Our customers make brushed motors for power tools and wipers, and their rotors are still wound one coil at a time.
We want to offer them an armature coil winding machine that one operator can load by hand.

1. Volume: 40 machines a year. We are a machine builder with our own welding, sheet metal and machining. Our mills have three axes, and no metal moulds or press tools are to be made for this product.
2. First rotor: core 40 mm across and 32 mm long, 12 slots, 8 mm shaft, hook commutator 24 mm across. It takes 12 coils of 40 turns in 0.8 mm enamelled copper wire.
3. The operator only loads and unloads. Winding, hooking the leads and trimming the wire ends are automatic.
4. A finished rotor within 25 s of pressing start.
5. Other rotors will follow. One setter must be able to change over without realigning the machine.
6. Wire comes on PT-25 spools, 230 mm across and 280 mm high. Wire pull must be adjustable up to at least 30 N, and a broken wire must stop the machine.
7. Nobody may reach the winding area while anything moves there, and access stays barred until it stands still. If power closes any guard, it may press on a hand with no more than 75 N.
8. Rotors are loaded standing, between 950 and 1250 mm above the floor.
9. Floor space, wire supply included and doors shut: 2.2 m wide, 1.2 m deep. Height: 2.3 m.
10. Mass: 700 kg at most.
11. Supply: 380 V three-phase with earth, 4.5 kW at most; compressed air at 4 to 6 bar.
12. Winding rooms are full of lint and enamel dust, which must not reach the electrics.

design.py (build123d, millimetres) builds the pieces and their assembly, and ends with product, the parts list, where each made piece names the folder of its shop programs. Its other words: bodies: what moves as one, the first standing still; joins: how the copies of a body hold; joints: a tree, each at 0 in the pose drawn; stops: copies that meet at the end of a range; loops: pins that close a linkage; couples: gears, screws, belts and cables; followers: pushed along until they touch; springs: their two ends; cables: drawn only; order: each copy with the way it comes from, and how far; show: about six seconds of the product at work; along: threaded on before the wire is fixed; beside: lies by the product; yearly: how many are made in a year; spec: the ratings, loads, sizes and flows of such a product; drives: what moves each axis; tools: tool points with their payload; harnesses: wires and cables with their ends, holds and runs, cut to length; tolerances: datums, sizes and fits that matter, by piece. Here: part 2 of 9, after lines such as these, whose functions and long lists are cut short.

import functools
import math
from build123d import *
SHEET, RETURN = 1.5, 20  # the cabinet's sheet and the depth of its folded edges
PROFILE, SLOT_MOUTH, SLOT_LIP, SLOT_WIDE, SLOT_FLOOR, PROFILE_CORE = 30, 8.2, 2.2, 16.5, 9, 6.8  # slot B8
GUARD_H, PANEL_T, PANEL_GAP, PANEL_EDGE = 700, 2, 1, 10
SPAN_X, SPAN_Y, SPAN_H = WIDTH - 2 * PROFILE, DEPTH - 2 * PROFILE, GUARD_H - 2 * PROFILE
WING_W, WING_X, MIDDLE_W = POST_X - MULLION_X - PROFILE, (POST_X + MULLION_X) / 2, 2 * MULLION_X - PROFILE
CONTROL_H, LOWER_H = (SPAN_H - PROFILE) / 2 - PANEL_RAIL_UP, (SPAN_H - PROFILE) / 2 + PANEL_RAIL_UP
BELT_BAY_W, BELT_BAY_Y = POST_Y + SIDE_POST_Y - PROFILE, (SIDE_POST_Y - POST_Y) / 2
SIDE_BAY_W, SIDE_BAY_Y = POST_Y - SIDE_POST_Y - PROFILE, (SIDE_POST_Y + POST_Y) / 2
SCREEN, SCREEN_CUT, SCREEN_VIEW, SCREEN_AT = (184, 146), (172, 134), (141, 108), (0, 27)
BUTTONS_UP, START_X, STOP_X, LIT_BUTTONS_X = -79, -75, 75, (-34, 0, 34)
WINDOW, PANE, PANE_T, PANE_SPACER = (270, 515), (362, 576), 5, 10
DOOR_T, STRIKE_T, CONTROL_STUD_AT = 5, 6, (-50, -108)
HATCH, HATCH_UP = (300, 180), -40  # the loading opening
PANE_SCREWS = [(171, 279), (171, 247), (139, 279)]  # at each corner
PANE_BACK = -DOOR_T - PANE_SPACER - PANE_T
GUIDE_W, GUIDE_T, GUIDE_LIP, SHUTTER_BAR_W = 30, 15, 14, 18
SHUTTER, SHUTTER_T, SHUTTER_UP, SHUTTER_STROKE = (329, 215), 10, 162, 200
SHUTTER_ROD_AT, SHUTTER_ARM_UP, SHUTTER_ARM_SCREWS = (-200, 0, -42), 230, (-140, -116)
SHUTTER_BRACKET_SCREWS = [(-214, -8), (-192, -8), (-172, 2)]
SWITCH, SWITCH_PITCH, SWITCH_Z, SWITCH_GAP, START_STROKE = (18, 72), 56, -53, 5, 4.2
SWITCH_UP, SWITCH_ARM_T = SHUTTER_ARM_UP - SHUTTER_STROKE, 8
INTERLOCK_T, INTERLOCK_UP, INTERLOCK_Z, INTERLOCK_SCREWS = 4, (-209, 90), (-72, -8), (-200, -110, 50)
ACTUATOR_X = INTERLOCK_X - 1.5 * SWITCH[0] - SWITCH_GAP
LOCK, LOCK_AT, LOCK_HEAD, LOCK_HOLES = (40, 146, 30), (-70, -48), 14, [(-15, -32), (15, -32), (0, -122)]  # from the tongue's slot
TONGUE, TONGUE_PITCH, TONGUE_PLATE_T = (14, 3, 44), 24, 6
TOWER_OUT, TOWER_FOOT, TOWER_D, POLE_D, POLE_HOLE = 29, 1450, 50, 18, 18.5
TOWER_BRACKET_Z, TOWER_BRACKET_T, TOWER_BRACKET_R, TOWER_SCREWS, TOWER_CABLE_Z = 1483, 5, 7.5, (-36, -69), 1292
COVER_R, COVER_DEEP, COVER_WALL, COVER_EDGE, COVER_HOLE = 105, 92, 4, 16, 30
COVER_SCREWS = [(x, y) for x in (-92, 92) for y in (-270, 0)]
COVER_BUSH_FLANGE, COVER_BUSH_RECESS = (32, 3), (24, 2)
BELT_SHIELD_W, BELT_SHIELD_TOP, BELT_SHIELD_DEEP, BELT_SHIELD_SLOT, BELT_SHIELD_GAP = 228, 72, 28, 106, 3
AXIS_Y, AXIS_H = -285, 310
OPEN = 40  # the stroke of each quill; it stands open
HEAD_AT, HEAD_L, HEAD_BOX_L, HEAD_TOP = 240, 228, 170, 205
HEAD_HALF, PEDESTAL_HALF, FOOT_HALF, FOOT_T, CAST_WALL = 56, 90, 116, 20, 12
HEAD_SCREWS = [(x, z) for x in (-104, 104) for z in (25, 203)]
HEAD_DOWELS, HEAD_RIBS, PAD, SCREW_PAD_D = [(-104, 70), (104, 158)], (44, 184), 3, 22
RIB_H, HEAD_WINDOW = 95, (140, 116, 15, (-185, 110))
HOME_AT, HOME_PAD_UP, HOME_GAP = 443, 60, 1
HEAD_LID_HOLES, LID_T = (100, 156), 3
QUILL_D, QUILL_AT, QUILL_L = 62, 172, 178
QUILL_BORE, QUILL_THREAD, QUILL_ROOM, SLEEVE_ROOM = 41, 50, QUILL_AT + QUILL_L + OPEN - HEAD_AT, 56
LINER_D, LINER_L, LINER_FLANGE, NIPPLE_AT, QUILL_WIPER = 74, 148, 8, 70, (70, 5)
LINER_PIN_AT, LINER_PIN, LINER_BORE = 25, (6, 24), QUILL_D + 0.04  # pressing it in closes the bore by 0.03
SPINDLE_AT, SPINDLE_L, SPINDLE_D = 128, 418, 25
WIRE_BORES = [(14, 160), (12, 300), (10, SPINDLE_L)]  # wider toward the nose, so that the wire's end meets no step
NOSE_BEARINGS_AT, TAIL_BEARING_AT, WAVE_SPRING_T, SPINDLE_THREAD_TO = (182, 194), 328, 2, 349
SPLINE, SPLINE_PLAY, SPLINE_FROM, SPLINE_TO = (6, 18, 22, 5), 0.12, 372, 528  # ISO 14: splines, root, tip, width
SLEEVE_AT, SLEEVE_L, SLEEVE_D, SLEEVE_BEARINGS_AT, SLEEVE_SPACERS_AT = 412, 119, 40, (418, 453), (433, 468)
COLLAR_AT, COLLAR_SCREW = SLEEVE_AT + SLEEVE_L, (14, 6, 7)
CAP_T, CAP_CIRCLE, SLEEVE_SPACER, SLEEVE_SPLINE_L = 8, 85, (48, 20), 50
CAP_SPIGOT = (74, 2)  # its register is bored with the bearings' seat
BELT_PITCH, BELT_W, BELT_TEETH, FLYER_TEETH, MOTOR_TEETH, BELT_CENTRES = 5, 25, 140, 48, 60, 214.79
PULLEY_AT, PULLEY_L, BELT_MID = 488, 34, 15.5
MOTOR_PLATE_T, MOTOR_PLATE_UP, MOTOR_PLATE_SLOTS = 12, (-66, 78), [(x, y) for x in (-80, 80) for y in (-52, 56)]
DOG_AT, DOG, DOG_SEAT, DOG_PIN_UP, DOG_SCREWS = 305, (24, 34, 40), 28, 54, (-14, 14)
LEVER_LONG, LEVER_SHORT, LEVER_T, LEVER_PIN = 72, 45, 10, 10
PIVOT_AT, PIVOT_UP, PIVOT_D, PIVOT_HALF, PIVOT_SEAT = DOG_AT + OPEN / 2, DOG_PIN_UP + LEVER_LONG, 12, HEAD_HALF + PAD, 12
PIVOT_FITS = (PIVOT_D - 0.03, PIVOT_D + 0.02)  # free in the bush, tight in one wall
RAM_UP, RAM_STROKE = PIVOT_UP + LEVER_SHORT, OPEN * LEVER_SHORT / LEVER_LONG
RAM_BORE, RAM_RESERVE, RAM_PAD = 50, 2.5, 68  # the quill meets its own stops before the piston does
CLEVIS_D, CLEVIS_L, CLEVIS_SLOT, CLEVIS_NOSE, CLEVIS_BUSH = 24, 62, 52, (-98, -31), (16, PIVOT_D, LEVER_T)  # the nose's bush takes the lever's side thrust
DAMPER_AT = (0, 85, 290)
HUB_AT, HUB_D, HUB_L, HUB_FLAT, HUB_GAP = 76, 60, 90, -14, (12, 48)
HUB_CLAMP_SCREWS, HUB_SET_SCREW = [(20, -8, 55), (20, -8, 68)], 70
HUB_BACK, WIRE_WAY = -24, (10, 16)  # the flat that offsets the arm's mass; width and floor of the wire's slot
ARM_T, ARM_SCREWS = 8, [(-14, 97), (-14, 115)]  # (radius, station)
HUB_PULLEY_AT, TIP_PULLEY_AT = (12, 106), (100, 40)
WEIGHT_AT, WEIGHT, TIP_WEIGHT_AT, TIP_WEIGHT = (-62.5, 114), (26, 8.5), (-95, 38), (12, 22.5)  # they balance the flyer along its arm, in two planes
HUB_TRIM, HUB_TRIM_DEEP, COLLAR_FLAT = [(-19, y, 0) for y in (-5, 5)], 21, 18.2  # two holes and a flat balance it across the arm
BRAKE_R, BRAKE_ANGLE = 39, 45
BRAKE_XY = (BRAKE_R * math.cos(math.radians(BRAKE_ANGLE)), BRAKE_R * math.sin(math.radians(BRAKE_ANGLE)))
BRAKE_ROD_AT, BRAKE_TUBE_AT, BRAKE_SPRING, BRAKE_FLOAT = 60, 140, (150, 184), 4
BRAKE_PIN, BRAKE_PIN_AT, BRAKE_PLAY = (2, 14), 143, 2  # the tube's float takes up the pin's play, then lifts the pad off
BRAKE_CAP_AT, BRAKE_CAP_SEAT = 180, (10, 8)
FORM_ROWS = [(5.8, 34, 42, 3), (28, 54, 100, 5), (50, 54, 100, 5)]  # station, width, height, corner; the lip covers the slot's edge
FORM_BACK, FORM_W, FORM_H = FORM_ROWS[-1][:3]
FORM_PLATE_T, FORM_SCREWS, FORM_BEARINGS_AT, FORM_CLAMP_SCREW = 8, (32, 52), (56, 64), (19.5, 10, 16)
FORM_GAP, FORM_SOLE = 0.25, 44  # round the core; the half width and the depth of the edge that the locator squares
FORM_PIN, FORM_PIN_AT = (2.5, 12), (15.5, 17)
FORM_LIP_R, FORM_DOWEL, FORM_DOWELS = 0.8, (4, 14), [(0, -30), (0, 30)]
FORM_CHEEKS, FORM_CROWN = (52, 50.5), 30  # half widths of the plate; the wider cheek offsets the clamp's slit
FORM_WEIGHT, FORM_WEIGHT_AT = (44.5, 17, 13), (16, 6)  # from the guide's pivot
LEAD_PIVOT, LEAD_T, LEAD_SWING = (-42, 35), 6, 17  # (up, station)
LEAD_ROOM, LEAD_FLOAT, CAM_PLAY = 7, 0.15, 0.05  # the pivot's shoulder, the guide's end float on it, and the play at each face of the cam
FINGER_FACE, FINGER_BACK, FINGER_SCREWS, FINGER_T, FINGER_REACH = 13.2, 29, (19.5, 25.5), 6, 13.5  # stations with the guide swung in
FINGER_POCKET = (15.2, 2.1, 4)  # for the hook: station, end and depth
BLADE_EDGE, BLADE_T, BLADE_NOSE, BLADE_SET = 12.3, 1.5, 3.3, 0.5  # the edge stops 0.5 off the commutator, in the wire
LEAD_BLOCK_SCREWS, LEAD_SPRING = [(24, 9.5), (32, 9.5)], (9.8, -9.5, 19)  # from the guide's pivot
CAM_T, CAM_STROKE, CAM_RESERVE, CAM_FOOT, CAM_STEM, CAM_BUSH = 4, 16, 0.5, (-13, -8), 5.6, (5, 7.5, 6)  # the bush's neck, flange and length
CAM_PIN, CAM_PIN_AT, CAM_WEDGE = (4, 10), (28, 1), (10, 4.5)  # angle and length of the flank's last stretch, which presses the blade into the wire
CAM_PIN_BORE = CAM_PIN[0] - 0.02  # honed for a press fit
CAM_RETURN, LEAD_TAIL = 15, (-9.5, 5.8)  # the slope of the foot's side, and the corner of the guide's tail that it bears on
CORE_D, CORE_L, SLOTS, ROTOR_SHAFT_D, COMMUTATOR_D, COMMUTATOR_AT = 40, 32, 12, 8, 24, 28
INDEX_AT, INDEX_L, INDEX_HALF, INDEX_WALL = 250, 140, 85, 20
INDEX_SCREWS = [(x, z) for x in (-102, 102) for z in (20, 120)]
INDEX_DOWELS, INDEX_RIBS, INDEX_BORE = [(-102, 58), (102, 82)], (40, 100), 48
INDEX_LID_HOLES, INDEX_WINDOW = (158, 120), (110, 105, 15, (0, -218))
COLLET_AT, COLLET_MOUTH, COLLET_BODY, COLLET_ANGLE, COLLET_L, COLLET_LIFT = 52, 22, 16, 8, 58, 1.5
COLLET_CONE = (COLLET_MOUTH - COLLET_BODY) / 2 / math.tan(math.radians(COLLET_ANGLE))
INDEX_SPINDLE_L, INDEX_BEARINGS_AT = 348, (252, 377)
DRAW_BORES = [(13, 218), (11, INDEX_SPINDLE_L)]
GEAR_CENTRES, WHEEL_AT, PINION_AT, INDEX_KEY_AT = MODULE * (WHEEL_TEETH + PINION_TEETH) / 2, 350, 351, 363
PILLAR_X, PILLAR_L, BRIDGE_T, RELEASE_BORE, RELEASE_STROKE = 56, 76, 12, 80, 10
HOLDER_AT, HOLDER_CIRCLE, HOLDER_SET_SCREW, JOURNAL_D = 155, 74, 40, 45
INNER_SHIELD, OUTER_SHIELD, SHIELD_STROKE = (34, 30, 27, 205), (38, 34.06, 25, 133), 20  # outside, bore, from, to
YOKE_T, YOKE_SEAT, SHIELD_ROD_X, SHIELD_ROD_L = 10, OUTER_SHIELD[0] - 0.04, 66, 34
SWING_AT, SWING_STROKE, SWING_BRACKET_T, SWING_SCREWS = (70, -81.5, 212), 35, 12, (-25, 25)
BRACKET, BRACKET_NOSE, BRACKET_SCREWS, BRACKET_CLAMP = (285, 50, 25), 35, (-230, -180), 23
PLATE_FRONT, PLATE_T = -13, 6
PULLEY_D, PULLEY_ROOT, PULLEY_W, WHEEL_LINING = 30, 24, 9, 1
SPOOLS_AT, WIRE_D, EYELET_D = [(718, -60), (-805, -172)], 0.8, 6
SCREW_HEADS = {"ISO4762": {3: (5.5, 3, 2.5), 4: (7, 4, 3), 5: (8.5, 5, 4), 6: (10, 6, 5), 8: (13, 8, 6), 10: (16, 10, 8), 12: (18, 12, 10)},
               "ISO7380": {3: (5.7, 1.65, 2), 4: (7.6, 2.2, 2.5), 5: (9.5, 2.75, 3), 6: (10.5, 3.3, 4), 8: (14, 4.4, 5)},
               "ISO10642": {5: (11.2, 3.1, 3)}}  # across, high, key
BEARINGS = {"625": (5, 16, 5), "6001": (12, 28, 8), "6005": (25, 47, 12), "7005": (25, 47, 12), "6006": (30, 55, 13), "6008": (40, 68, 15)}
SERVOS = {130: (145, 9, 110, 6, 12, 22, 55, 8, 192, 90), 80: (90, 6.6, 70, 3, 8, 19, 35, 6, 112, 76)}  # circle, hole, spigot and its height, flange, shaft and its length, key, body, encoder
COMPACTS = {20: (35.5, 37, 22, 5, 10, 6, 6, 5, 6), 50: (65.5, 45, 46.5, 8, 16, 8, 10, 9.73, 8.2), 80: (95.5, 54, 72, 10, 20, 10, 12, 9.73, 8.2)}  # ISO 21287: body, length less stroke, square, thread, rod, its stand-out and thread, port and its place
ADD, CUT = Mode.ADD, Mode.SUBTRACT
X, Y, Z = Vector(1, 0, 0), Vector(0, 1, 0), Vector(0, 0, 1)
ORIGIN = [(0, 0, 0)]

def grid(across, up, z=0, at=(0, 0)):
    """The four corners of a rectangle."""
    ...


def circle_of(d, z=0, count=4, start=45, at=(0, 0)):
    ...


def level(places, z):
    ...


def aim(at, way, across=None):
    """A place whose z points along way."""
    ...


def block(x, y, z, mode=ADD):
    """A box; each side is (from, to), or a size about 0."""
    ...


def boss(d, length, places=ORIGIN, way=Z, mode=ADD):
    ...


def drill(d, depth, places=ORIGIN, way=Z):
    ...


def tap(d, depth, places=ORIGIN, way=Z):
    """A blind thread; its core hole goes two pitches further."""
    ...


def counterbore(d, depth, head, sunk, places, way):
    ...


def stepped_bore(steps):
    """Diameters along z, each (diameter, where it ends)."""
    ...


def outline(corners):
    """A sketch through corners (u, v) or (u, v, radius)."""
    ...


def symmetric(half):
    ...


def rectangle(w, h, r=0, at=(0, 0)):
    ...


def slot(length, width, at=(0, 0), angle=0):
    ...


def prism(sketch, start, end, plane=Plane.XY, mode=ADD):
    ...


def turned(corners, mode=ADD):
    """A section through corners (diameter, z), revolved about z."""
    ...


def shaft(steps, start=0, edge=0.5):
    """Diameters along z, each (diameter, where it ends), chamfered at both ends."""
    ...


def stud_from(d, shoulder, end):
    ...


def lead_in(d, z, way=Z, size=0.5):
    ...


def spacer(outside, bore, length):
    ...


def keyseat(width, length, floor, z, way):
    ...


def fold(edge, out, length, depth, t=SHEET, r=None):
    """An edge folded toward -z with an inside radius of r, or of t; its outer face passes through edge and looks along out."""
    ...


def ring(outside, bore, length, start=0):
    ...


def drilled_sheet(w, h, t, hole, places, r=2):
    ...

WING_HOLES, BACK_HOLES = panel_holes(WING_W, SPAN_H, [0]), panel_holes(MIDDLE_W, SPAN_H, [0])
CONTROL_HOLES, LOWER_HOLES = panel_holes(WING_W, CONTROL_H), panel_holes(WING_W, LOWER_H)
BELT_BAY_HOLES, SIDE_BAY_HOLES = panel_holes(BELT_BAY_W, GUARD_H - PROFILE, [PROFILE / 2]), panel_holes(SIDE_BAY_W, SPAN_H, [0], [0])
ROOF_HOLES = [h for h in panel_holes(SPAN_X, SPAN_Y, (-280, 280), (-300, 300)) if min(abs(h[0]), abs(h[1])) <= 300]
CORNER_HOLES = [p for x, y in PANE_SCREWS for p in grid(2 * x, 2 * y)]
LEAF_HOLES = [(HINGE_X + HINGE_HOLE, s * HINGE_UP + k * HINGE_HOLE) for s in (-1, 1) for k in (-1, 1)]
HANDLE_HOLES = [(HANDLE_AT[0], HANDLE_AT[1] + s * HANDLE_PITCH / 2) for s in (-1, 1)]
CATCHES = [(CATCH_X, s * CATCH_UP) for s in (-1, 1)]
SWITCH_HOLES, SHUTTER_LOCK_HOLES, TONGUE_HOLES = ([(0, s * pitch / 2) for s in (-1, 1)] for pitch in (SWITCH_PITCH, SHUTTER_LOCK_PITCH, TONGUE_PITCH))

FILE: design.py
SHUTTER_HOLES = [s * x for s in (1, -1) for x in SHUTTER_ARM_SCREWS]


def guard_sheet(w, h, holes, t=PANEL_T):
    prism(rectangle(w - 2 * PANEL_GAP, h - 2 * PANEL_GAP, 2), -t, 0)
    drill(5.5, t, level(holes, 0), -Z)


def plain_panel(w, h, holes):
    with BuildPart() as panel:
        guard_sheet(w, h, holes)
    return panel.part


def make_wing_panel():
    return plain_panel(WING_W, SPAN_H, WING_HOLES)


def make_lower_panel():
    return plain_panel(WING_W, LOWER_H, LOWER_HOLES)


def make_back_panel():
    return plain_panel(MIDDLE_W, SPAN_H, BACK_HOLES)


def make_side_panel():
    return plain_panel(SIDE_BAY_W, SPAN_H, SIDE_BAY_HOLES)


def make_roof():
    return plain_panel(SPAN_X, SPAN_Y, ROOF_HOLES)


def make_control_panel():
    with BuildPart() as panel:
        guard_sheet(WING_W, CONTROL_H, CONTROL_HOLES)
        prism(rectangle(*SCREEN_CUT, at=SCREEN_AT), -PANEL_T, 0, mode=CUT)
        drill(22.5, PANEL_T, [(x, BUTTONS_UP, 0) for x in (START_X, STOP_X)], -Z)  # IEC 60947-5-1, 22 hole
        drill(16.2, PANEL_T, [(x, BUTTONS_UP, 0) for x in LIT_BUTTONS_X], -Z)  # 16 hole
    return panel.part


def make_belt_panel():
    x, y = AXIS_Y - BELT_BAY_Y, AXIS_H - (GUARD_H - PROFILE) / 2
    with BuildPart() as panel:
        guard_sheet(BELT_BAY_W, GUARD_H - PROFILE, BELT_BAY_HOLES)
        prism(slot(2 * AXIS_H + 120, 120, (x, y - AXIS_H), 90), -PANEL_T, 0, mode=CUT)  # clears the pulleys
        drill(6.6, PANEL_T, [(x + u, y + v, 0) for u, v in COVER_SCREWS], -Z)
    return panel.part


def make_belt_shield():
    """It closes the belt's room toward the housing; its back lies on z = 0."""
    gap, foot = BELT_SHIELD_GAP, PANEL_GAP - AXIS_H
    low, high = (y - BELT_CENTRES for y in MOTOR_PLATE_UP)
    with BuildPart() as shield:
        block(BELT_SHIELD_W - 4 * SHEET, (foot, BELT_SHIELD_TOP - 2 * SHEET), (-SHEET, 0))
        fold((0, BELT_SHIELD_TOP, 0), Y, BELT_SHIELD_W - 4 * SHEET, BELT_SHIELD_DEEP)
        for s in (-1, 1):
            fold((s * BELT_SHIELD_W / 2, (BELT_SHIELD_TOP + foot) / 2 - SHEET, 0), X * s, BELT_SHIELD_TOP - 2 * SHEET - foot, BELT_SHIELD_DEEP)
        prism(symmetric([(BRACKET[1] / 2 + gap, foot), (BRACKET[1] / 2 + gap, low - gap), (PEDESTAL_HALF + gap, low - gap, gap), (PEDESTAL_HALF + gap, high + gap, gap),
                         (BELT_SHIELD_SLOT / 2, high + gap), (BELT_SHIELD_SLOT / 2, 0)]), -SHEET, 0, mode=CUT)
        drill(BELT_SHIELD_SLOT, SHEET, way=-Z)
        drill(11, SHEET, level(COVER_SCREWS, 0), -Z)  # the cover's screws pass
    return shield.part


def arch(inset):
    """The belt cover's body, with 1.5 degrees of draft, inset by a wall."""
    r, low, deep = COVER_R - inset, inset - AXIS_H, COVER_DEEP - inset
    with BuildPart() as body:
        with BuildSketch():
            with BuildLine():
                Polyline((-r, 0), (-r, low), (r, low), (r, 0))
                ThreePointArc((r, 0), (0, r), (-r, 0))
            make_face()
        extrude(amount=deep, taper=1.5)
        fillet(body.edges().group_by(Axis.Z)[-1].sort_by(Axis.Y)[1:], COVER_EDGE - inset)
        fillet(body.faces().sort_by(Axis.Y)[0].edges().sort_by(Axis.Z)[1:], COVER_WALL + 2.5 - inset)
    return body.part


def belt_cover_casting(stock=0):
    """With stock on the rim."""
    with BuildPart() as cover:
        add(arch(0))
        add(arch(COVER_WALL), mode=CUT)
        for x, y in COVER_SCREWS:  # lugs inside the rim
            wall = COVER_R - COVER_WALL + 0.2 - abs(x)
            lug = symmetric([(7, -7, 6), (7, wall, 5), (14, wall), (14, wall + 3)])
            extrude(Pos(x, y) * Rot(0, 0, math.copysign(90, -x)) * lug, amount=20, dir=Z, taper=1.5)
        add(arch(0), mode=Mode.INTERSECT)
        extrude(rectangle(BRACKET[1] + 2, 2 * (BRACKET[2] + 1), 3, (0, -AXIS_H)), amount=COVER_DEEP, taper=-1.5, mode=CUT)  # the tensioner's bracket passes
        if stock:
            extrude(cover.faces().sort_by(Axis.Z)[0], amount=stock)
    return cover.part


def make_belt_cover():
    with BuildPart() as cover:
        add(belt_cover_casting())
        tap(6, 14, level(COVER_SCREWS, 0))
        drill(COVER_HOLE, COVER_DEEP)
    return cover.part


def make_cover_bush():
    """It shuts the cover's hole but for the wire's eyelet; the recess clears the spindle's tail."""
    with BuildPart() as bush:
        shaft([(COVER_HOLE - 0.05, 0), COVER_BUSH_FLANGE], -COVER_WALL)
        counterbore(EYELET_D, COVER_WALL + COVER_BUSH_FLANGE[1], *COVER_BUSH_RECESS, [(0, 0, -COVER_WALL)], Z)
    return bush.part


def make_guard_door():
    with BuildPart() as door:
        guard_sheet(MIDDLE_W - 2, SPAN_H - 2, CORNER_HOLES + LEAF_HOLES + CATCHES + SHUTTER_BRACKET_SCREWS, DOOR_T)
        prism(rectangle(*WINDOW, 6), -DOOR_T, 0, mode=CUT)
        drill(6.6, DOOR_T, level(HANDLE_HOLES, 0), -Z)
    return door.part


def make_strike():
    return ring(20, 5, STRIKE_T)  # M5


def make_pane():
    with BuildPart() as pane:
        prism(rectangle(*PANE, 3), 0, PANE_T)
        prism(rectangle(*HATCH, 5, (0, HATCH_UP)), 0, PANE_T, mode=CUT)
        drill(6, PANE_T, CORNER_HOLES)
    return pane.part


def make_shutter():
    with BuildPart() as shutter:
        prism(rectangle(*SHUTTER, 3), -SHUTTER_T, 0)
        counterbore(4.5, SHUTTER_T, 9, 2.5, [(x, SHUTTER_ARM_UP - SHUTTER_UP, 0) for x in SHUTTER_HOLES], -Z)
    return shutter.part


def make_shutter_guide():
    with BuildPart() as guide:
        block((-GUIDE_W, 0), PANE[1], (-GUIDE_T, 0))
        block((-GUIDE_W, GUIDE_LIP - GUIDE_W), PANE[1], (-SHUTTER_T - 0.6, 0), CUT)
        drill(5, GUIDE_T, [(x - PANE[0] / 2, s * y, 0) for x, y in PANE_SCREWS[:2] for s in (-1, 1)], -Z)  # M5
    return guide.part


def make_shutter_bar():
    return drilled_sheet(PANE[0] - 2 * GUIDE_W - 2, SHUTTER_BAR_W, GUIDE_T, 5, [(s * PANE_SCREWS[2][0], 0) for s in (-1, 1)], 0)  # M5


def make_shutter_bracket():
    x, _, z = SHUTTER_ROD_AT
    door = -DOOR_T - z
    with BuildPart() as bracket:
        block((-21, 35), (-16, 10), (door - 8, door))
        prism(outline([(-16, -14, 4), (16, -14, 4), (16, door - 8, 6), (35, door - 8), (35, door), (-21, door), (-21, door - 8), (-16, door - 18, 6)]), -10, 0, Plane.XZ)
        drill(16, 10, ORIGIN, Y)  # M16 x 1.5, ISO 6432 nose
        drill(5, 8, [(u - x, v, door) for u, v in SHUTTER_BRACKET_SCREWS], -Z)  # M5
    return bracket.part


def make_shutter_arm():
    x, _, z = SHUTTER_ROD_AT
    foot = PANE_BACK - 0.2 - SHUTTER_T - z
    with BuildPart() as arm:
        prism(outline([(-8, -6), (92, -6), (92, foot), (52, foot), (52, 6, 3.5), (-8, 6)]), -8, 8, Plane.XZ)
        drill(6, 16, [(0, -8, 0)], Y)  # M6
        drill(4, foot + 6, [(u - x, 0, foot) for u in SHUTTER_ARM_SCREWS], -Z)  # M4
    return arm.part


def make_switch_arm():
    """It carries the shutter's coded actuator past the guide."""
    half, (w, h), foot = 8, SWITCH, sorted(-x for x in SHUTTER_ARM_SCREWS)
    inner, outer, back = ACTUATOR_X - w / 2, ACTUATOR_X + w / 2, SWITCH_Z + w / 2
    side = [(foot[0] - half, half, 2), (inner, half, 5), (inner, h / 2, 2), (outer, h / 2, 2)]
    with BuildPart() as arm:
        prism(outline(side + [(x, -y, r) for x, y, r in reversed(side)]), back, PANE_BACK - 0.2 - SHUTTER_T)
        block((foot[1] + half, outer), h, (back + SWITCH_ARM_T, 0), CUT)
        drill(4, -back, level([*((x, 0) for x in foot), *((ACTUATOR_X, y) for _, y in SWITCH_HOLES)], back))  # M4
    return arm.part


def make_interlock_plate():
    """It carries the door's lock and the shutter's switch; x points out of the guard."""
    on_part = lambda holes, out, up: [(out + x, up + y, 0) for x, y in holes]
    with BuildPart() as plate:
        prism(outline([(INTERLOCK_Z[a], INTERLOCK_UP[b], 3) for a, b in ((0, 0), (1, 0), (1, 1), (0, 1))]), 0, INTERLOCK_T)
        drill(5.5, INTERLOCK_T, [(-PROFILE / 2, y, 0) for y in INTERLOCK_SCREWS])
        drill(5, INTERLOCK_T, on_part(SHUTTER_LOCK_HOLES, SWITCH_Z, SWITCH_UP) + on_part(LOCK_HOLES, *LOCK_AT[::-1]))  # M5
    return plate.part


def make_tongue_plate():
    """It lies under the handle's screws."""
    low, high = LOCK_AT[0] - TONGUE_PITCH / 2 - 8, HANDLE_HOLES[1][1] + 10
    with BuildPart() as plate:
        prism(rectangle(20, high - low, 3, (0, (high + low) / 2)), -TONGUE_PLATE_T, 0)
        drill(6.6, TONGUE_PLATE_T, [(0, y, 0) for _, y in HANDLE_HOLES], -Z)
        drill(4, TONGUE_PLATE_T, [(0, LOCK_AT[0] + y, 0) for _, y in TONGUE_HOLES], -Z)  # M4
    return plate.part


def make_tower_bracket():
    t = TOWER_BRACKET_T
    with BuildPart() as bracket:
        block((t + TOWER_BRACKET_R, TOWER_OUT + 17), PROFILE, (-t, 0))
        fold((0, 0, 0), -X, PROFILE, 86, t, TOWER_BRACKET_R)
        drill(POLE_HOLE, t, [(TOWER_OUT, 0, 0)], -Z)
        drill(5.5, t, [(0, 0, z) for z in TOWER_SCREWS], X)
    return bracket.part


# ======== Flyer heads. Pieces lie along z, which points outward; y is up.


def housing_foot(screws, dowels):
    drill(13.5, FOOT_T, [(x, -AXIS_H, z) for x, z in screws], Y)
    drill(8, FOOT_T, [(x, -AXIS_H, z) for x, z in dowels], Y)


def foot_corners(wall, stock):
    return [(FOOT_HALF, -AXIS_H - stock), (FOOT_HALF, FOOT_T - PAD - AXIS_H), (wall, FOOT_T - PAD - AXIS_H, 4)]


def foot_pads_and_ribs(screws, dowels, ribs, wall, stock):
    boss(SCREW_PAD_D, FOOT_T + stock, [(x, -AXIS_H, z) for x, z in screws], Y)
    boss(16, FOOT_T, [(x, -AXIS_H, z) for x, z in dowels], Y)
    for z in ribs:
        prism(symmetric([(FOOT_HALF, -AXIS_H), (FOOT_HALF, FOOT_T + 4 - AXIS_H, 8), (wall, RIB_H - AXIS_H)]), z - 5, z + 5)


def flyer_casting(stock=0):
    """With stock on the pads and in the bores that are machined."""
    sole, room = -AXIS_H - stock, PEDESTAL_HALF - CAST_WALL
    flank = [*foot_corners(PEDESTAL_HALF, stock), (PEDESTAL_HALF, -130, 25), (HEAD_HALF, -70, 25), (HEAD_HALF, HEAD_HALF, HEAD_HALF - 6)]
    with BuildPart() as casting:
        prism(symmetric(flank), PAD, HEAD_L - PAD)
        block(2 * HEAD_HALF, (0, HEAD_TOP), (PAD, HEAD_BOX_L - PAD))
        block(2 * HEAD_HALF, (HEAD_TOP - 18, HEAD_TOP + stock), (0, HEAD_BOX_L))  # rim for the lid
        block(RAM_PAD, (RAM_UP - RAM_PAD / 2, HEAD_TOP + stock), (HEAD_BOX_L - PAD, HEAD_BOX_L + stock))  # pad for the cylinder
        block(36, (RAM_UP - 18, HEAD_TOP), (0, PAD))  # pad for the clevis's bush
        boss(104, HEAD_L + 2 * stock, [(0, 0, -stock)])  # pads for the liner and the bearing cap
        block(2 * PEDESTAL_HALF, (-285, -140), (HEAD_L - PAD, HEAD_L + stock))  # pads for the motor plate
        boss(26, 2 * (PIVOT_HALF + stock), [(-PIVOT_HALF - stock, PIVOT_UP, PIVOT_AT - HEAD_AT)], X)
        boss(20, HOME_PAD_UP + stock, [(0, 0, HOME_AT - HEAD_AT)], Y)
        foot_pads_and_ribs(HEAD_SCREWS, HEAD_DOWELS, HEAD_RIBS, PEDESTAL_HALF, stock)
        prism(symmetric([(room, sole), (room, -133, 15), (40, -66, 15), (30, -53, 8)]), PAD + CAST_WALL, HEAD_L - 20, mode=CUT)  # motor room
        prism(symmetric([(70, sole), (70, -127, 8)]), HEAD_L - 20, HEAD_L + stock, mode=CUT)
        prism(rectangle(*HEAD_WINDOW), -PEDESTAL_HALF, PEDESTAL_HALF, Plane.YZ, CUT)  # windows for air, plugs and slings
        prism(rectangle(2 * (HEAD_HALF - CAST_WALL), HEAD_BOX_L - 28, 8, (0, HEAD_BOX_L / 2)), -HEAD_TOP - stock, -50, Plane.XZ, CUT)  # lever room
        prism(rectangle(DOG[0] + 4, DOG[2] + OPEN + 14, 6, (0, PIVOT_AT - HEAD_AT)), -50, -20, Plane.XZ, CUT)
        counterbore(SLEEVE_ROOM - 2 * stock, HEAD_L + 2 * stock, LINER_D - 2 * stock, QUILL_ROOM, [(0, 0, -stock)], Z)
    return casting.part


def make_flyer_housing():
    with BuildPart() as housing:
        add(flyer_casting())
        drill(LINER_D, QUILL_ROOM)  # the open quill stops on this bore's floor
        drill(BEARINGS["6008"][1], HEAD_L, [(0, 0, SLEEVE_BEARINGS_AT[0] - HEAD_AT)])
        drill(CAP_SPIGOT[0], CAP_SPIGOT[1] + 0.5, [(0, 0, HEAD_L)], -Z)
        drill(PIVOT_D, 2 * PIVOT_HALF, [(-PIVOT_HALF, PIVOT_UP, PIVOT_AT - HEAD_AT)], X)
        drill(26, 15, [(0, RAM_UP, HEAD_BOX_L)], -Z)
        drill(CLEVIS_BUSH[0], 15, [(0, RAM_UP, 0)])
        drill(6, 15, grid(COMPACTS[RAM_BORE][2], COMPACTS[RAM_BORE][2], HEAD_BOX_L, (0, RAM_UP)), -Z)  # M6
        drill(12, 15, [(0, DAMPER_AT[1], 0)])  # M12 x 1
        counterbore(5, 22, 6, 8, [(HEAD_HALF, 0, NIPPLE_AT)], -X)  # M6 grease nipple
        drill(*LINER_PIN, [(HEAD_HALF, 0, LINER_PIN_AT)], -X)
        drill(8, HOME_PAD_UP, [(0, HOME_PAD_UP, HOME_AT - HEAD_AT)], -Y)  # M8 x 1, home sensor
        tap(6, 12, circle_of(CAP_CIRCLE, HEAD_L), -Z)
        tap(8, 16, [(x, y - BELT_CENTRES, HEAD_L) for x, y in MOTOR_PLATE_SLOTS], -Z)
        tap(5, 12, [(x, HEAD_TOP, z) for x, z, _ in grid(*HEAD_LID_HOLES, at=(0, HEAD_BOX_L / 2))], -Y)
        housing_foot(HEAD_SCREWS, HEAD_DOWELS)
    return housing.part


def make_head_lid():
    return drilled_sheet(2 * HEAD_HALF, HEAD_BOX_L, LID_T, 5.5, grid(*HEAD_LID_HOLES))


def make_liner():
    with BuildPart() as liner:
        shaft([(96, 0), (LINER_D + 0.04, LINER_L)], -LINER_FLANGE, 1)
        drill(LINER_BORE, LINER_L + LINER_FLANGE, [(0, 0, -LINER_FLANGE)])
        drill(*QUILL_WIPER, [(0, 0, -LINER_FLANGE)])
        lead_in(LINER_BORE, QUILL_WIPER[1] - LINER_FLANGE)
        drill(QUILL_D + 2, 4, [(0, 0, NIPPLE_AT - 2)])  # grease groove
        drill(3, LINER_D / 2 + 1, [(0, 0, NIPPLE_AT)], X)
        drill(LINER_PIN[0], LINER_D / 2 + 1, [(0, 0, LINER_PIN_AT)], X)
        prism(rectangle(DOG[0] + 0.1, DOG[2] + OPEN + 10, 4, (0, PIVOT_AT - HEAD_AT)), -LINER_D, 0, Plane.XZ, CUT)  # keeps the dog from turning
    return liner.part


def make_quill():
    dog, seat = DOG_AT - QUILL_AT, BEARINGS["7005"][1]
    with BuildPart() as quill:
        shaft([(QUILL_D - 0.04, QUILL_L)], edge=1)
        drill(QUILL_BORE, QUILL_L)
        counterbore(seat, NOSE_BEARINGS_AT[1] + 12 - QUILL_AT, QUILL_THREAD, NOSE_BEARINGS_AT[0] - QUILL_AT, ORIGIN, Z)  # M50 x 1.5 at the mouth
        drill(QUILL_THREAD + 0.5, 3, [(0, 0, NOSE_BEARINGS_AT[0] - QUILL_AT)], -Z)  # its relief
        drill(seat, QUILL_L, [(0, 0, TAIL_BEARING_AT - WAVE_SPRING_T - QUILL_AT)])
        lead_in(seat, QUILL_L, -Z, 1)
        block(QUILL_D, (DOG_SEAT, QUILL_D), (dog - DOG[2] / 2, dog + DOG[2] / 2), CUT)
        drill(6, 10, [(0, DOG_SEAT, dog + z) for z in DOG_SCREWS], -Y)  # M6
    return quill.part


def make_ring_nut():
    length = NOSE_BEARINGS_AT[0] - QUILL_AT
    with BuildPart() as nut:
        shaft([(QUILL_THREAD, length)])  # M50 x 1.5
        counterbore(32.4, length, 41, 1, [(0, 0, length)], -Z)  # gap seal on the spindle's collar
        drill(4, 5, circle_of(41, count=2))  # pin spanner
    return nut.part


def spline_section():
    count, root, tip, width = SPLINE
    with BuildSketch(mode=Mode.PRIVATE) as section:
        with PolarLocations(tip / 4, count):
            Rectangle(tip, width)
        Circle(tip / 2, mode=Mode.INTERSECT)
        Circle(root / 2)
    return section.sketch


def spline_gap():
    """Half the width and the height of the flat root between two splines of the shaft, which centres on their flanks."""
    count, root, _, width = SPLINE
    half = math.pi / count - math.asin((width - SPLINE_PLAY) / (root - SPLINE_PLAY))
    return (root - SPLINE_PLAY) / 2 * math.sin(half), (root - SPLINE_PLAY) / 2 * math.cos(half)


def make_flyer_spindle():
    nose, collar, thread, splines, tail = (a - SPINDLE_AT for a in (HUB_AT + HUB_L, NOSE_BEARINGS_AT[0], SPINDLE_THREAD_TO, SPLINE_FROM, SPLINE_TO))
    half, floor = spline_gap()
    with BuildPart() as spindle:
        shaft([(SPINDLE_D, nose), (32, collar), (SPINDLE_D, thread), (SPLINE[1] - 1, splines), (SPLINE[2] - 0.2, tail), *stud_from(16, tail, SPINDLE_L)])  # M25 x 1.5 behind the bearings, M16 x 1.5 at the tail
        with BuildSketch(Plane.XY.offset(splines)):
            with PolarLocations(0, SPLINE[0]):
                add(symmetric([(half, floor), (half + 3 * math.tan(math.pi / SPLINE[0]), floor + 3)]))
        extrude(amount=tail - splines, mode=CUT)
        stepped_bore(WIRE_BORES)
        flat = HUB_AT + HUB_SET_SCREW - SPINDLE_AT
        block((-SPINDLE_D, 1 - SPINDLE_D / 2), SPINDLE_D, (flat - 5, flat + 5), CUT)
    return spindle.part


def make_spindle_spacer():
    return spacer(31, SPINDLE_D + 0.1, TAIL_BEARING_AT - NOSE_BEARINGS_AT[1] - 12)


def make_drive_sleeve():
    with BuildPart() as sleeve:
        shaft([(46, SLEEVE_BEARINGS_AT[0] - SLEEVE_AT), (SLEEVE_D, SLEEVE_L)])  # M40 x 1.5 at the end
        prism(spline_section(), 0, SLEEVE_SPLINE_L, mode=CUT)
        drill(SPLINE[2] + 2, SLEEVE_L, [(0, 0, SLEEVE_SPLINE_L)])
        keyseat(12, 28, SLEEVE_D / 2 - 5, PULLEY_AT + PULLEY_L / 2 - SLEEVE_AT, Y)  # DIN 6885
    return sleeve.part


def make_sleeve_spacer():
    d, length = SLEEVE_SPACER
    with BuildPart() as piece:
        add(spacer(d, SLEEVE_D + 0.1, length))
        block(d, (d / 2 - 2, d), (4, length - 4), CUT)  # the home sensor reads this flat
    return piece.part


def make_outer_spacer():
    d, length = BEARINGS["6008"][1] - 0.1, SLEEVE_SPACER[1]
    with BuildPart() as piece:
        add(spacer(d, 61, length))
        drill(9, d, [(0, 0, length / 2)], Y)  # the home sensor passes
    return piece.part


def make_bearing_cap():
    with BuildPart() as cap:
        shaft([(100, CAP_T)])
        boss(CAP_SPIGOT[0] - 0.04, CAP_SPIGOT[1], way=-Z)
        drill(BEARINGS["6008"][1] + 0.5, CAP_SPIGOT[1], way=-Z)
        counterbore(48.6, CAP_T, 60, 1, ORIGIN, Z)
        drill(6.6, CAP_T, circle_of(CAP_CIRCLE))
    return cap.part


def pinch_screw(size, places, reach, out=Y):
    """Screws across a slit in the plane y = 0; places are the seats of their heads, which look along out."""
    drill(SCREW_HEADS["ISO4762"][size][0] + 1, reach, places, out)
    drill(size * 1.1, reach, [(x, 0, z) for x, _, z in places], out)
    drill(size, reach, [(x, 0, z) for x, _, z in places], -out)


def make_stop_collar():
    d, length = 44, 14
    with BuildPart() as collar:
        shaft([(d, length)])
        drill(16, length)  # M16 x 1.5
        block((0, d), 1.5, (0, length), CUT)
        block((COLLAR_FLAT, d), d, (0, length), CUT)
        pinch_screw(5, [COLLAR_SCREW], d / 2)
    return collar.part


def make_motor_plate():
    circle, _, spigot = SERVOS[130][:3]
    with BuildPart() as plate:
        prism(symmetric([(PEDESTAL_HALF, y, 4) for y in MOTOR_PLATE_UP]), 0, MOTOR_PLATE_T)
        drill(spigot, MOTOR_PLATE_T)  # servo 130 input
        drill(8, MOTOR_PLATE_T, circle_of(circle))  # M8
        for at in MOTOR_PLATE_SLOTS:
            prism(slot(15, 9, at, 90), 0, MOTOR_PLATE_T, mode=CUT)  # belt take-up
    return plate.part


def make_quill_dog():
    w, h, length = DOG
    with BuildPart() as dog:
        block(w, (0, h), length - 0.04)
        block(LEVER_T + 0.2, (12, h), length, CUT)
        counterbore(6.6, h, 11, h - 5.5, [(0, h, z) for z in DOG_SCREWS], -Y)
        drill(LEVER_PIN, w, [(-w / 2, DOG_PIN_UP - DOG_SEAT, 0)], X)
    return dog.part


def make_quill_lever():
    low, high = LEVER_LONG + 9, LEVER_SHORT + 8
    with BuildPart() as lever:
        prism(symmetric([(11, -low, 3), (11, -28, 20), (16, 0, 20), (11, 28, 20), (11, high, 3)]), -LEVER_T / 2, LEVER_T / 2)
        drill(16, LEVER_T, [(0, 0, -LEVER_T / 2)])
        for end in (-low, high):
            prism(slot(30, LEVER_PIN + 0.05, (0, end), 90), -LEVER_T / 2, LEVER_T / 2, mode=CUT)
    return lever.part


def make_lever_pivot():
    with BuildPart() as pivot:
        d, seat = PIVOT_FITS
        shaft([(d, -PIVOT_HALF - 1.1), (11.5, -PIVOT_HALF), (d, PIVOT_HALF - PIVOT_SEAT - 2), (11.5, PIVOT_HALF - PIVOT_SEAT), (seat, PIVOT_HALF),
               (11.5, PIVOT_HALF + 1.1), (seat, PIVOT_HALF + 4)], -PIVOT_HALF - 4)  # DIN 471 grooves
    return pivot.part


def make_clevis():
    tip, shoulder = CLEVIS_NOSE
    with BuildPart() as clevis:
        shaft([(CLEVIS_BUSH[1] - 0.05, shoulder), (CLEVIS_D, CLEVIS_L), *stud_from(10, CLEVIS_L, CLEVIS_L + 14)], tip)  # M10
        prism(slot(CLEVIS_SLOT, LEVER_T + 0.2, angle=90), -CLEVIS_D / 2, CLEVIS_D / 2, Plane.XZ, CUT)
        drill(LEVER_PIN, CLEVIS_D, [(-CLEVIS_D / 2, 0, 0)], X)
    return clevis.part

# ======== Flyers and forms


def make_flyer_hub():
    stub = FORM_BEARINGS_AT[0] - HUB_AT
    with BuildPart() as hub:
        shaft([(12, stub - 1.1), (11.5, stub), (12, stub + 16), (16, 0), (HUB_D, HUB_L)], stub - 3)  # DIN 471 groove
        for start, bore in ((0, 8), (BRAKE_SPRING[0] - HUB_AT, 12)):  # lugs of the form brake
            with BuildSketch(Plane.XY.offset(start)) as lug:
                Circle(HUB_D / 2)
                add(slot(BRAKE_R + 20, 20, (BRAKE_XY[0] / 2, BRAKE_XY[1] / 2), BRAKE_ANGLE))
                fillet([v for v in lug.vertices() if v.Y > 1 and math.hypot(v.X, v.Y) < HUB_D / 2 + 0.1], 8.5)
            extrude(amount=12)
            drill(bore, 12, [(*BRAKE_XY, start)])
        block((HUB_FLAT, HUB_D), 2 * HUB_D, HUB_GAP, CUT)  # seat of the arm
        block(WIRE_WAY[0], (WIRE_WAY[1], HUB_D), (0, HUB_GAP[0]), CUT)  # the wire passes from pulley to pulley
        block((-HUB_D, HUB_BACK), HUB_D, (0, HUB_L), CUT)
        drill(SPINDLE_D, HUB_L, [(0, 0, HUB_GAP[1])])
        block((0, HUB_D), 1.5, (HUB_GAP[1], HUB_L), CUT)
        pinch_screw(6, HUB_CLAMP_SCREWS, HUB_D, -Y)
        drill(6, HUB_D / 2, [(HUB_FLAT, r, a - HUB_AT) for r, a in ARM_SCREWS] + [(0, 0, HUB_SET_SCREW)], -X)  # M6
        drill(6, HUB_TRIM_DEEP, HUB_TRIM)
    return hub.part


def make_flyer_arm():
    """Flat: x runs out along the arm, y along the flyer axis from the hub pulley."""
    mid = HUB_PULLEY_AT[1]
    corners = [(-76, 123, 8), (-76, 105, 6), (-48, 105, 8.5), (-112, 38, 8), (-92, 24, 8), (-40, 89, 25), (48, 89, 25), (92, 28, 8), (114, 38, 8), (62, 123, 20)]
    with BuildPart() as arm:
        prism(outline([(r, a - mid, corner) for r, a, corner in corners]), 0, ARM_T)
        drill(5, ARM_T, [(r, a - mid, 0) for r, a in (HUB_PULLEY_AT, TIP_PULLEY_AT)])  # M5
        drill(6.6, ARM_T, [(r, a - mid, 0) for r, a in ARM_SCREWS])
        for r, a in (WEIGHT_AT, TIP_WEIGHT_AT):
            prism(slot(14, 6.6, (r, a - mid)), 0, ARM_T, mode=CUT)  # the weights are set for balance
    return arm.part


def make_balance_weight():
    side, t = WEIGHT
    with BuildPart() as weight:
        prism(rectangle(side, side, 2), 0, t)
        drill(6, t)  # M6
    return weight.part


def make_tip_weight():
    with BuildPart() as weight:
        shaft([TIP_WEIGHT])
        tap(6, 11)
    return weight.part


def bearing_wheel(rim):
    """A wheel on a 625 bearing; rim runs from its back to its front."""
    half, seat, wide = PULLEY_W / 2, BEARINGS["625"][1] - 0.01, BEARINGS["625"][2]
    with BuildPart() as wheel:
        turned([(13.5, -half), *rim, (seat + 0.6, half), (seat, half - 0.5), (seat, -wide / 2), (13.5, -wide / 2)])
    return wheel.part


def make_wire_pulley():
    half = PULLEY_W / 2
    return bearing_wheel([(PULLEY_D, -half), (PULLEY_D, 1 - half), (PULLEY_ROOT, -1), (PULLEY_ROOT, 1), (PULLEY_D, half - 1), (PULLEY_D, half)])


def make_short_spacer():
    return ring(8, 5.2, 3.5)


def make_long_spacer():
    return ring(8, 5.2, -PLATE_FRONT - 2.5)


def make_brake_rod():
    with BuildPart() as rod:
        shaft([(12, 8), (7.95, BRAKE_SPRING[0] - BRAKE_ROD_AT)])
        drill(8, 3)
        prism(slot(BRAKE_PIN[0] + 2 * BRAKE_PLAY, BRAKE_PIN[0] + 0.2, (0, BRAKE_PIN_AT - BRAKE_ROD_AT), 90), -6, 6, Plane.XZ, CUT)
    return rod.part


def make_brake_tube():
    shoulder, (d, length) = BRAKE_CAP_AT - BRAKE_TUBE_AT, BRAKE_CAP_SEAT
    with BuildPart() as tube:
        shaft([(15, BRAKE_SPRING[0] - BRAKE_FLOAT - BRAKE_TUBE_AT), (11.95, shoulder), (d + 0.08, shoulder + length - 1)])
        drill(8, BRAKE_SPRING[1] - BRAKE_TUBE_AT)
        drill(BRAKE_PIN[0], 16, [(0, -8, BRAKE_PIN_AT - BRAKE_TUBE_AT)], Y)
    return tube.part


def make_brake_cap():
    with BuildPart() as cap:
        shaft([(15, 12)])
        drill(*BRAKE_CAP_SEAT)
    return cap.part


def form_blank():
    with BuildPart() as blank:
        loft([Plane.XY.offset(a) * rectangle(w, h, r) for a, w, h, r in FORM_ROWS], ruled=True)
    return blank.part


def form_body():
    with BuildPart() as body:
        add(form_blank())
        drill(CORE_D + 2 * FORM_GAP, FORM_W, [(-FORM_W / 2, 0, 0)], X)
    return body.part


def make_winding_form():
    """z is the distance from the rotor's axis, x runs along the rotor."""
    up, along = LEAD_PIVOT
    with BuildPart() as form:
        add(form_body())
        seat = form.faces().sort_by_distance((0, 0, CORE_D / 2))[0]
        fillet({*seat.edges(), *form.edges().group_by(Axis.Z)[0]}, FORM_LIP_R)  # each turn drops over these lips
        tap(4, 9, grid(*FORM_SCREWS, FORM_BACK), -Z)
        counterbore(FORM_DOWEL[0] - 0.2, 9, FORM_DOWEL[0], 7.5, level(FORM_DOWELS, FORM_BACK), -Z)  # reamed with its plate for the dowels
        for s in (-1, 1):  # the lead guide fits either side, the weight the other
            tap(4, 7, [(s * FORM_W / 2, up, along)], X * -s)
            tap(3, 8, [(s * FORM_W / 2, up + u, along + a) for u, a in LEAD_BLOCK_SCREWS], X * -s)
    return form.part


def make_form_weight():
    """It offsets the lead guide, so that the free form hangs upright."""
    length, wide, t = FORM_WEIGHT
    with BuildPart() as weight:
        prism(rectangle(length, wide, 3, FORM_WEIGHT_AT), -t / 2, t / 2)
        drill(3.4, t, level(LEAD_BLOCK_SCREWS, -t / 2))
    return weight.part


def make_form_plate():
    """Every other edge stands further out than the sole, so the locator reaches its upper switch only under an upright form."""
    hub, length = 52, FORM_BEARINGS_AT[1] + 8 - FORM_BACK
    with BuildPart() as plate:
        right, left = ([(s * FORM_SOLE, -FORM_SOLE, 6), (s * cheek, 5, 20), (s * FORM_CROWN, FORM_H / 2, 4)] for s, cheek in zip((1, -1), FORM_CHEEKS))
        prism(outline(right + left[::-1]), 0, FORM_PLATE_T)
        drill(FORM_DOWEL[0], FORM_PLATE_T, level(FORM_DOWELS, 0))
        boss(hub, length)
        counterbore(24, length, BEARINGS["6001"][1], 16, [(0, 0, length)], -Z)
        block((0, hub), hub + 2, (FORM_PLATE_T, FORM_PLATE_T + 1.5), CUT)  # frees the hub's jaws
        block((0, hub), 1.5, (FORM_PLATE_T, length), CUT)
        pinch_screw(5, [FORM_CLAMP_SCREW], hub / 2)
        drill(FORM_PIN[0], length - FORM_PLATE_T - 1, [(*FORM_PIN_AT, length)], -Z)  # the loosened screw backs against this pin and spreads the jaws
        counterbore(4.5, FORM_PLATE_T, 8, 4.5, grid(*FORM_SCREWS, FORM_PLATE_T), -Z)
    return plate.part


def swung_in(station, up):
    """A place beside the rotor as a place on the lead guide that is swung in to it."""
    return tuple(Vector(up - LEAD_PIVOT[0], station - LEAD_PIVOT[1]).rotate(Axis.Z, LEAD_SWING))[:2]


FINGER_UP = X.rotate(Axis.Z, LEAD_SWING)


def make_lead_guide():
    """A lever about its pivot: x up to the seat of finger and blade, y away from the rotor."""
    seat, nose, half = -FINGER_T / 2 - BLADE_T / 2, INNER_SHIELD[0] / 2, (LEAD_ROOM - LEAD_FLOAT) / 2
    top = (seat - LEAD_PIVOT[0] - 5 * FINGER_UP.Y) / FINGER_UP.X
    with BuildPart() as guide:
        prism(outline([(top, 5), (-5, 5, 5), (*LEAD_TAIL, 1), (LEAD_TAIL[0], -1, 5), (-4, -6, 5), (6, -6, 5), (14, -3, 5), (25, -3, 5), (*swung_in(nose, -12), 2), swung_in(nose, seat)]), -half, half)
        drill(5, LEAD_ROOM, [(0, 0, -half)])
        drill(CAM_PIN_BORE, LEAD_ROOM, [(*CAM_PIN_AT, -half)])
        tap(3, 6, [(*swung_in(station, seat), 0) for station in FINGER_SCREWS], -FINGER_UP)
    return guide.part


def cam_flank():
    """Where the guide's pin runs: a quick approach, the knee, then the wedge; it goes on a little at both ends."""
    (angle, length), rest, r = CAM_WEDGE, Vector(CAM_PIN_AT), CAM_PIN[0] / 2
    home, wedge = rest.rotate(Axis.Z, -LEAD_SWING) - X * CAM_STROKE, X.rotate(Axis.Z, angle)
    knee = home + wedge * length
    ramp = (rest - knee).normalized()
    off_ramp, off_wedge = Z.cross(ramp), Z.cross(wedge)
    return [tuple(at)[:2] for at in (rest + ramp * 3 + off_ramp * (r + CAM_PLAY), knee + (off_ramp + off_wedge) * r / (1 + ramp.dot(wedge)), home - wedge * 4 + off_wedge * r)]


def make_right_cam():
    """The pusher lifts it by its foot and its back runs on the form plate; its flank swings the lead guide in.
    The spring brings it down again, and the foot's side pushes the guide's tail back. It lies as the guide does."""
    (low, along), (high, _) = LEAD_BLOCK_SCREWS
    back, face, neck, travel = FORM_BACK - LEAD_PIVOT[1] - CAM_PLAY, LEAD_ROOM / 2 + CAM_PLAY, CAM_BUSH[0] + 0.2, CAM_STROKE + CAM_RESERVE
    (under, over), (start, knee, end) = CAM_FOOT, cam_flank()
    heel = (under, CAM_STEM + (over - under) * math.tan(math.radians(CAM_RETURN)))
    with BuildPart() as cam:
        prism(outline([(under, back), (38, back, 1), (38, start[1], 1), (*start, 4), (*knee, 4), (*end, 1), (CAM_STEM, CAM_STEM, 3.5), (over, CAM_STEM), heel]), face, face + CAM_T)
        prism(outline([(under, back), (over, back), (over, CAM_STEM), heel]), 0.1 - LEAD_ROOM / 2, face)
        drill(5.2, over - LEAD_SPRING[1], [(LEAD_SPRING[1], LEAD_SPRING[0], 0)], X)
        with Locations(aim((LEAD_SPRING[1], LEAD_SPRING[0], 0), -X)):
            Cone(2.6, 0, 2.6 / math.tan(math.radians(59)), align=(Align.CENTER, Align.CENTER, Align.MIN), mode=CUT)  # the spring seat ends in the drill point
        prism(slot(high - low + travel + CAM_BUSH[0], neck, ((high + low - travel) / 2, along)), face, face + CAM_T, mode=CUT)  # its ends are the stops
    return cam.part


def make_left_cam():
    with BuildPart() as cam:
        mirror(make_right_cam(), Plane.XY)
    return cam.part


def make_cam_bush():
    neck, flange, length = CAM_BUSH
    with BuildPart() as bush:
        boss(neck, length)
        boss(flange, length - CAM_T - 2 * CAM_PLAY, [(0, 0, length)], -Z)
        drill(3.2, length)
    return bush.part


def make_lead_finger():
    """It lays the lead on the commutator behind the hook, and the flyer draws it under. x is the station, y runs to the rear; the blade lies on z = 0."""
    (station, end, deep), half = FINGER_POCKET, LEAD_T / 2
    with BuildPart() as finger:
        prism(outline([(FINGER_FACE, -half), (FINGER_BACK, -half), (FINGER_BACK, half), (21, half, 4), (17, FINGER_REACH, 1), (FINGER_FACE, FINGER_REACH, 1)]), -FINGER_T, 0)
        prism(outline([(0, -LEAD_T), (station, -LEAD_T), (station, end, 1.1), (0, end)]), -deep, 0, mode=CUT)
        drill(3.2, FINGER_T, [(x, 0, 0) for x in FINGER_SCREWS], -Z)
    return finger.part


def blade_blank():
    half, (first, last) = LEAD_T / 2, FINGER_SCREWS
    with BuildPart() as blank:
        prism(outline([(BLADE_EDGE, -half), (FINGER_BACK, -half), (FINGER_BACK, half), (first - 2, half), (first - 4, BLADE_NOSE - half), (BLADE_EDGE, BLADE_NOSE - half)]), 0, BLADE_T)
        prism(slot(last - first + 3 + 2 * BLADE_SET, 3.2, ((first + last) / 2, 0)), 0, BLADE_T, mode=CUT)  # the edge is set to the wire
    return blank.part


def make_lead_blade():
    """A lead that is being hooked passes behind its narrow nose; only the one that the gripper holds lies under the edge."""
    with BuildPart() as blade:
        add(blade_blank())
        prism(outline([(BLADE_EDGE, 0.1), (BLADE_EDGE + 2.4, BLADE_T), (BLADE_EDGE, BLADE_T)]), -LEAD_T, LEAD_T, Plane.XZ, CUT)  # bevelled at 30 degrees
    return blade.part


def make_guide_block():
    """The guide rests on its side, and the cam slides on its face."""
    along, _, seat = LEAD_SPRING
    with BuildPart() as piece:
        block((CAM_FOOT[1] + CAM_STROKE + 1, 36), (5, 14.5), LEAD_ROOM)
        drill(5.2, seat, [(seat, along, 0)], -X)
        drill(3.4, LEAD_ROOM, level(LEAD_BLOCK_SCREWS, -LEAD_ROOM / 2))
    return piece.part


# ======== Indexer. Pieces lie along z, which points to the rear; y is up.


def index_casting(stock=0):
    """With stock on the faces and in the bores that are machined."""
    inside = rectangle(2 * (INDEX_HALF - CAST_WALL), INDEX_L - 2 * INDEX_WALL, 4, (0, INDEX_L / 2))
    with BuildPart() as casting:
        prism(symmetric([*foot_corners(INDEX_HALF, stock), (INDEX_HALF, INDEX_HALF + stock)]), -stock, INDEX_L + stock)
        foot_pads_and_ribs(INDEX_SCREWS, INDEX_DOWELS, INDEX_RIBS, INDEX_HALF, stock)
        prism(inside, -INDEX_HALF - stock, 132, Plane.XZ, CUT)  # gear room
        prism(inside, 132 + CAST_WALL, AXIS_H + stock, Plane.XZ, CUT)
        prism(rectangle(*INDEX_WINDOW), -stock, INDEX_L + stock, mode=CUT)  # windows
        drill(INDEX_BORE - 2 * stock, INDEX_L + 2 * stock, [(0, 0, -stock)])
        drill(SERVOS[80][2] - 2 * stock, INDEX_WALL + stock, [(0, -GEAR_CENTRES, INDEX_L - INDEX_WALL)])  # servo 80 input
    return casting.part


def make_index_housing():
    circle, seat = SERVOS[80][0], BEARINGS["6006"][1]
    with BuildPart() as housing:
        add(index_casting())
        drill(seat, INDEX_BEARINGS_AT[0] + 13 - INDEX_AT)
        drill(seat, INDEX_L, [(0, 0, INDEX_BEARINGS_AT[1] - INDEX_AT)])
        tap(6, 15, circle_of(circle, INDEX_L, at=(0, -GEAR_CENTRES)), -Z)
        tap(8, 14, [(s * PILLAR_X, 0, INDEX_L) for s in (-1, 1)], -Z)
        tap(6, 14, circle_of(HOLDER_CIRCLE) + [(SWING_AT[0] - SWING_BRACKET_T / 2, SWING_AT[1] + y, 0) for y in SWING_SCREWS])
        tap(4, 11, grid(COMPACTS[20][2], COMPACTS[20][2], at=(SHIELD_ROD_X, 0)))
        tap(5, 12, [(x, INDEX_HALF, z) for x, z, _ in grid(*INDEX_LID_HOLES, at=(0, INDEX_L / 2))], -Y)
        housing_foot(INDEX_SCREWS, INDEX_DOWELS)
    return housing.part


def make_index_lid():
    return drilled_sheet(2 * INDEX_HALF, INDEX_L, LID_T, 5.5, grid(*INDEX_LID_HOLES))


def make_index_spindle():
    collar = INDEX_BEARINGS_AT[0] - COLLET_AT
    with BuildPart() as spindle:
        shaft([(28, collar - 6), (36, collar), (30, INDEX_SPINDLE_L)])  # M30 x 1.5 at the end
        turned([(0, 0), (COLLET_MOUTH, 0), (COLLET_BODY, COLLET_CONE), (COLLET_BODY, COLLET_L + 6), (0, COLLET_L + 6)], CUT)
        stepped_bore(DRAW_BORES)
        keyseat(8, 22, 11, INDEX_KEY_AT - COLLET_AT, X)  # DIN 6885
        drill(3, 14, [(0, 0, COLLET_L - 8)], X)  # the pin that drives the collet
    return spindle.part
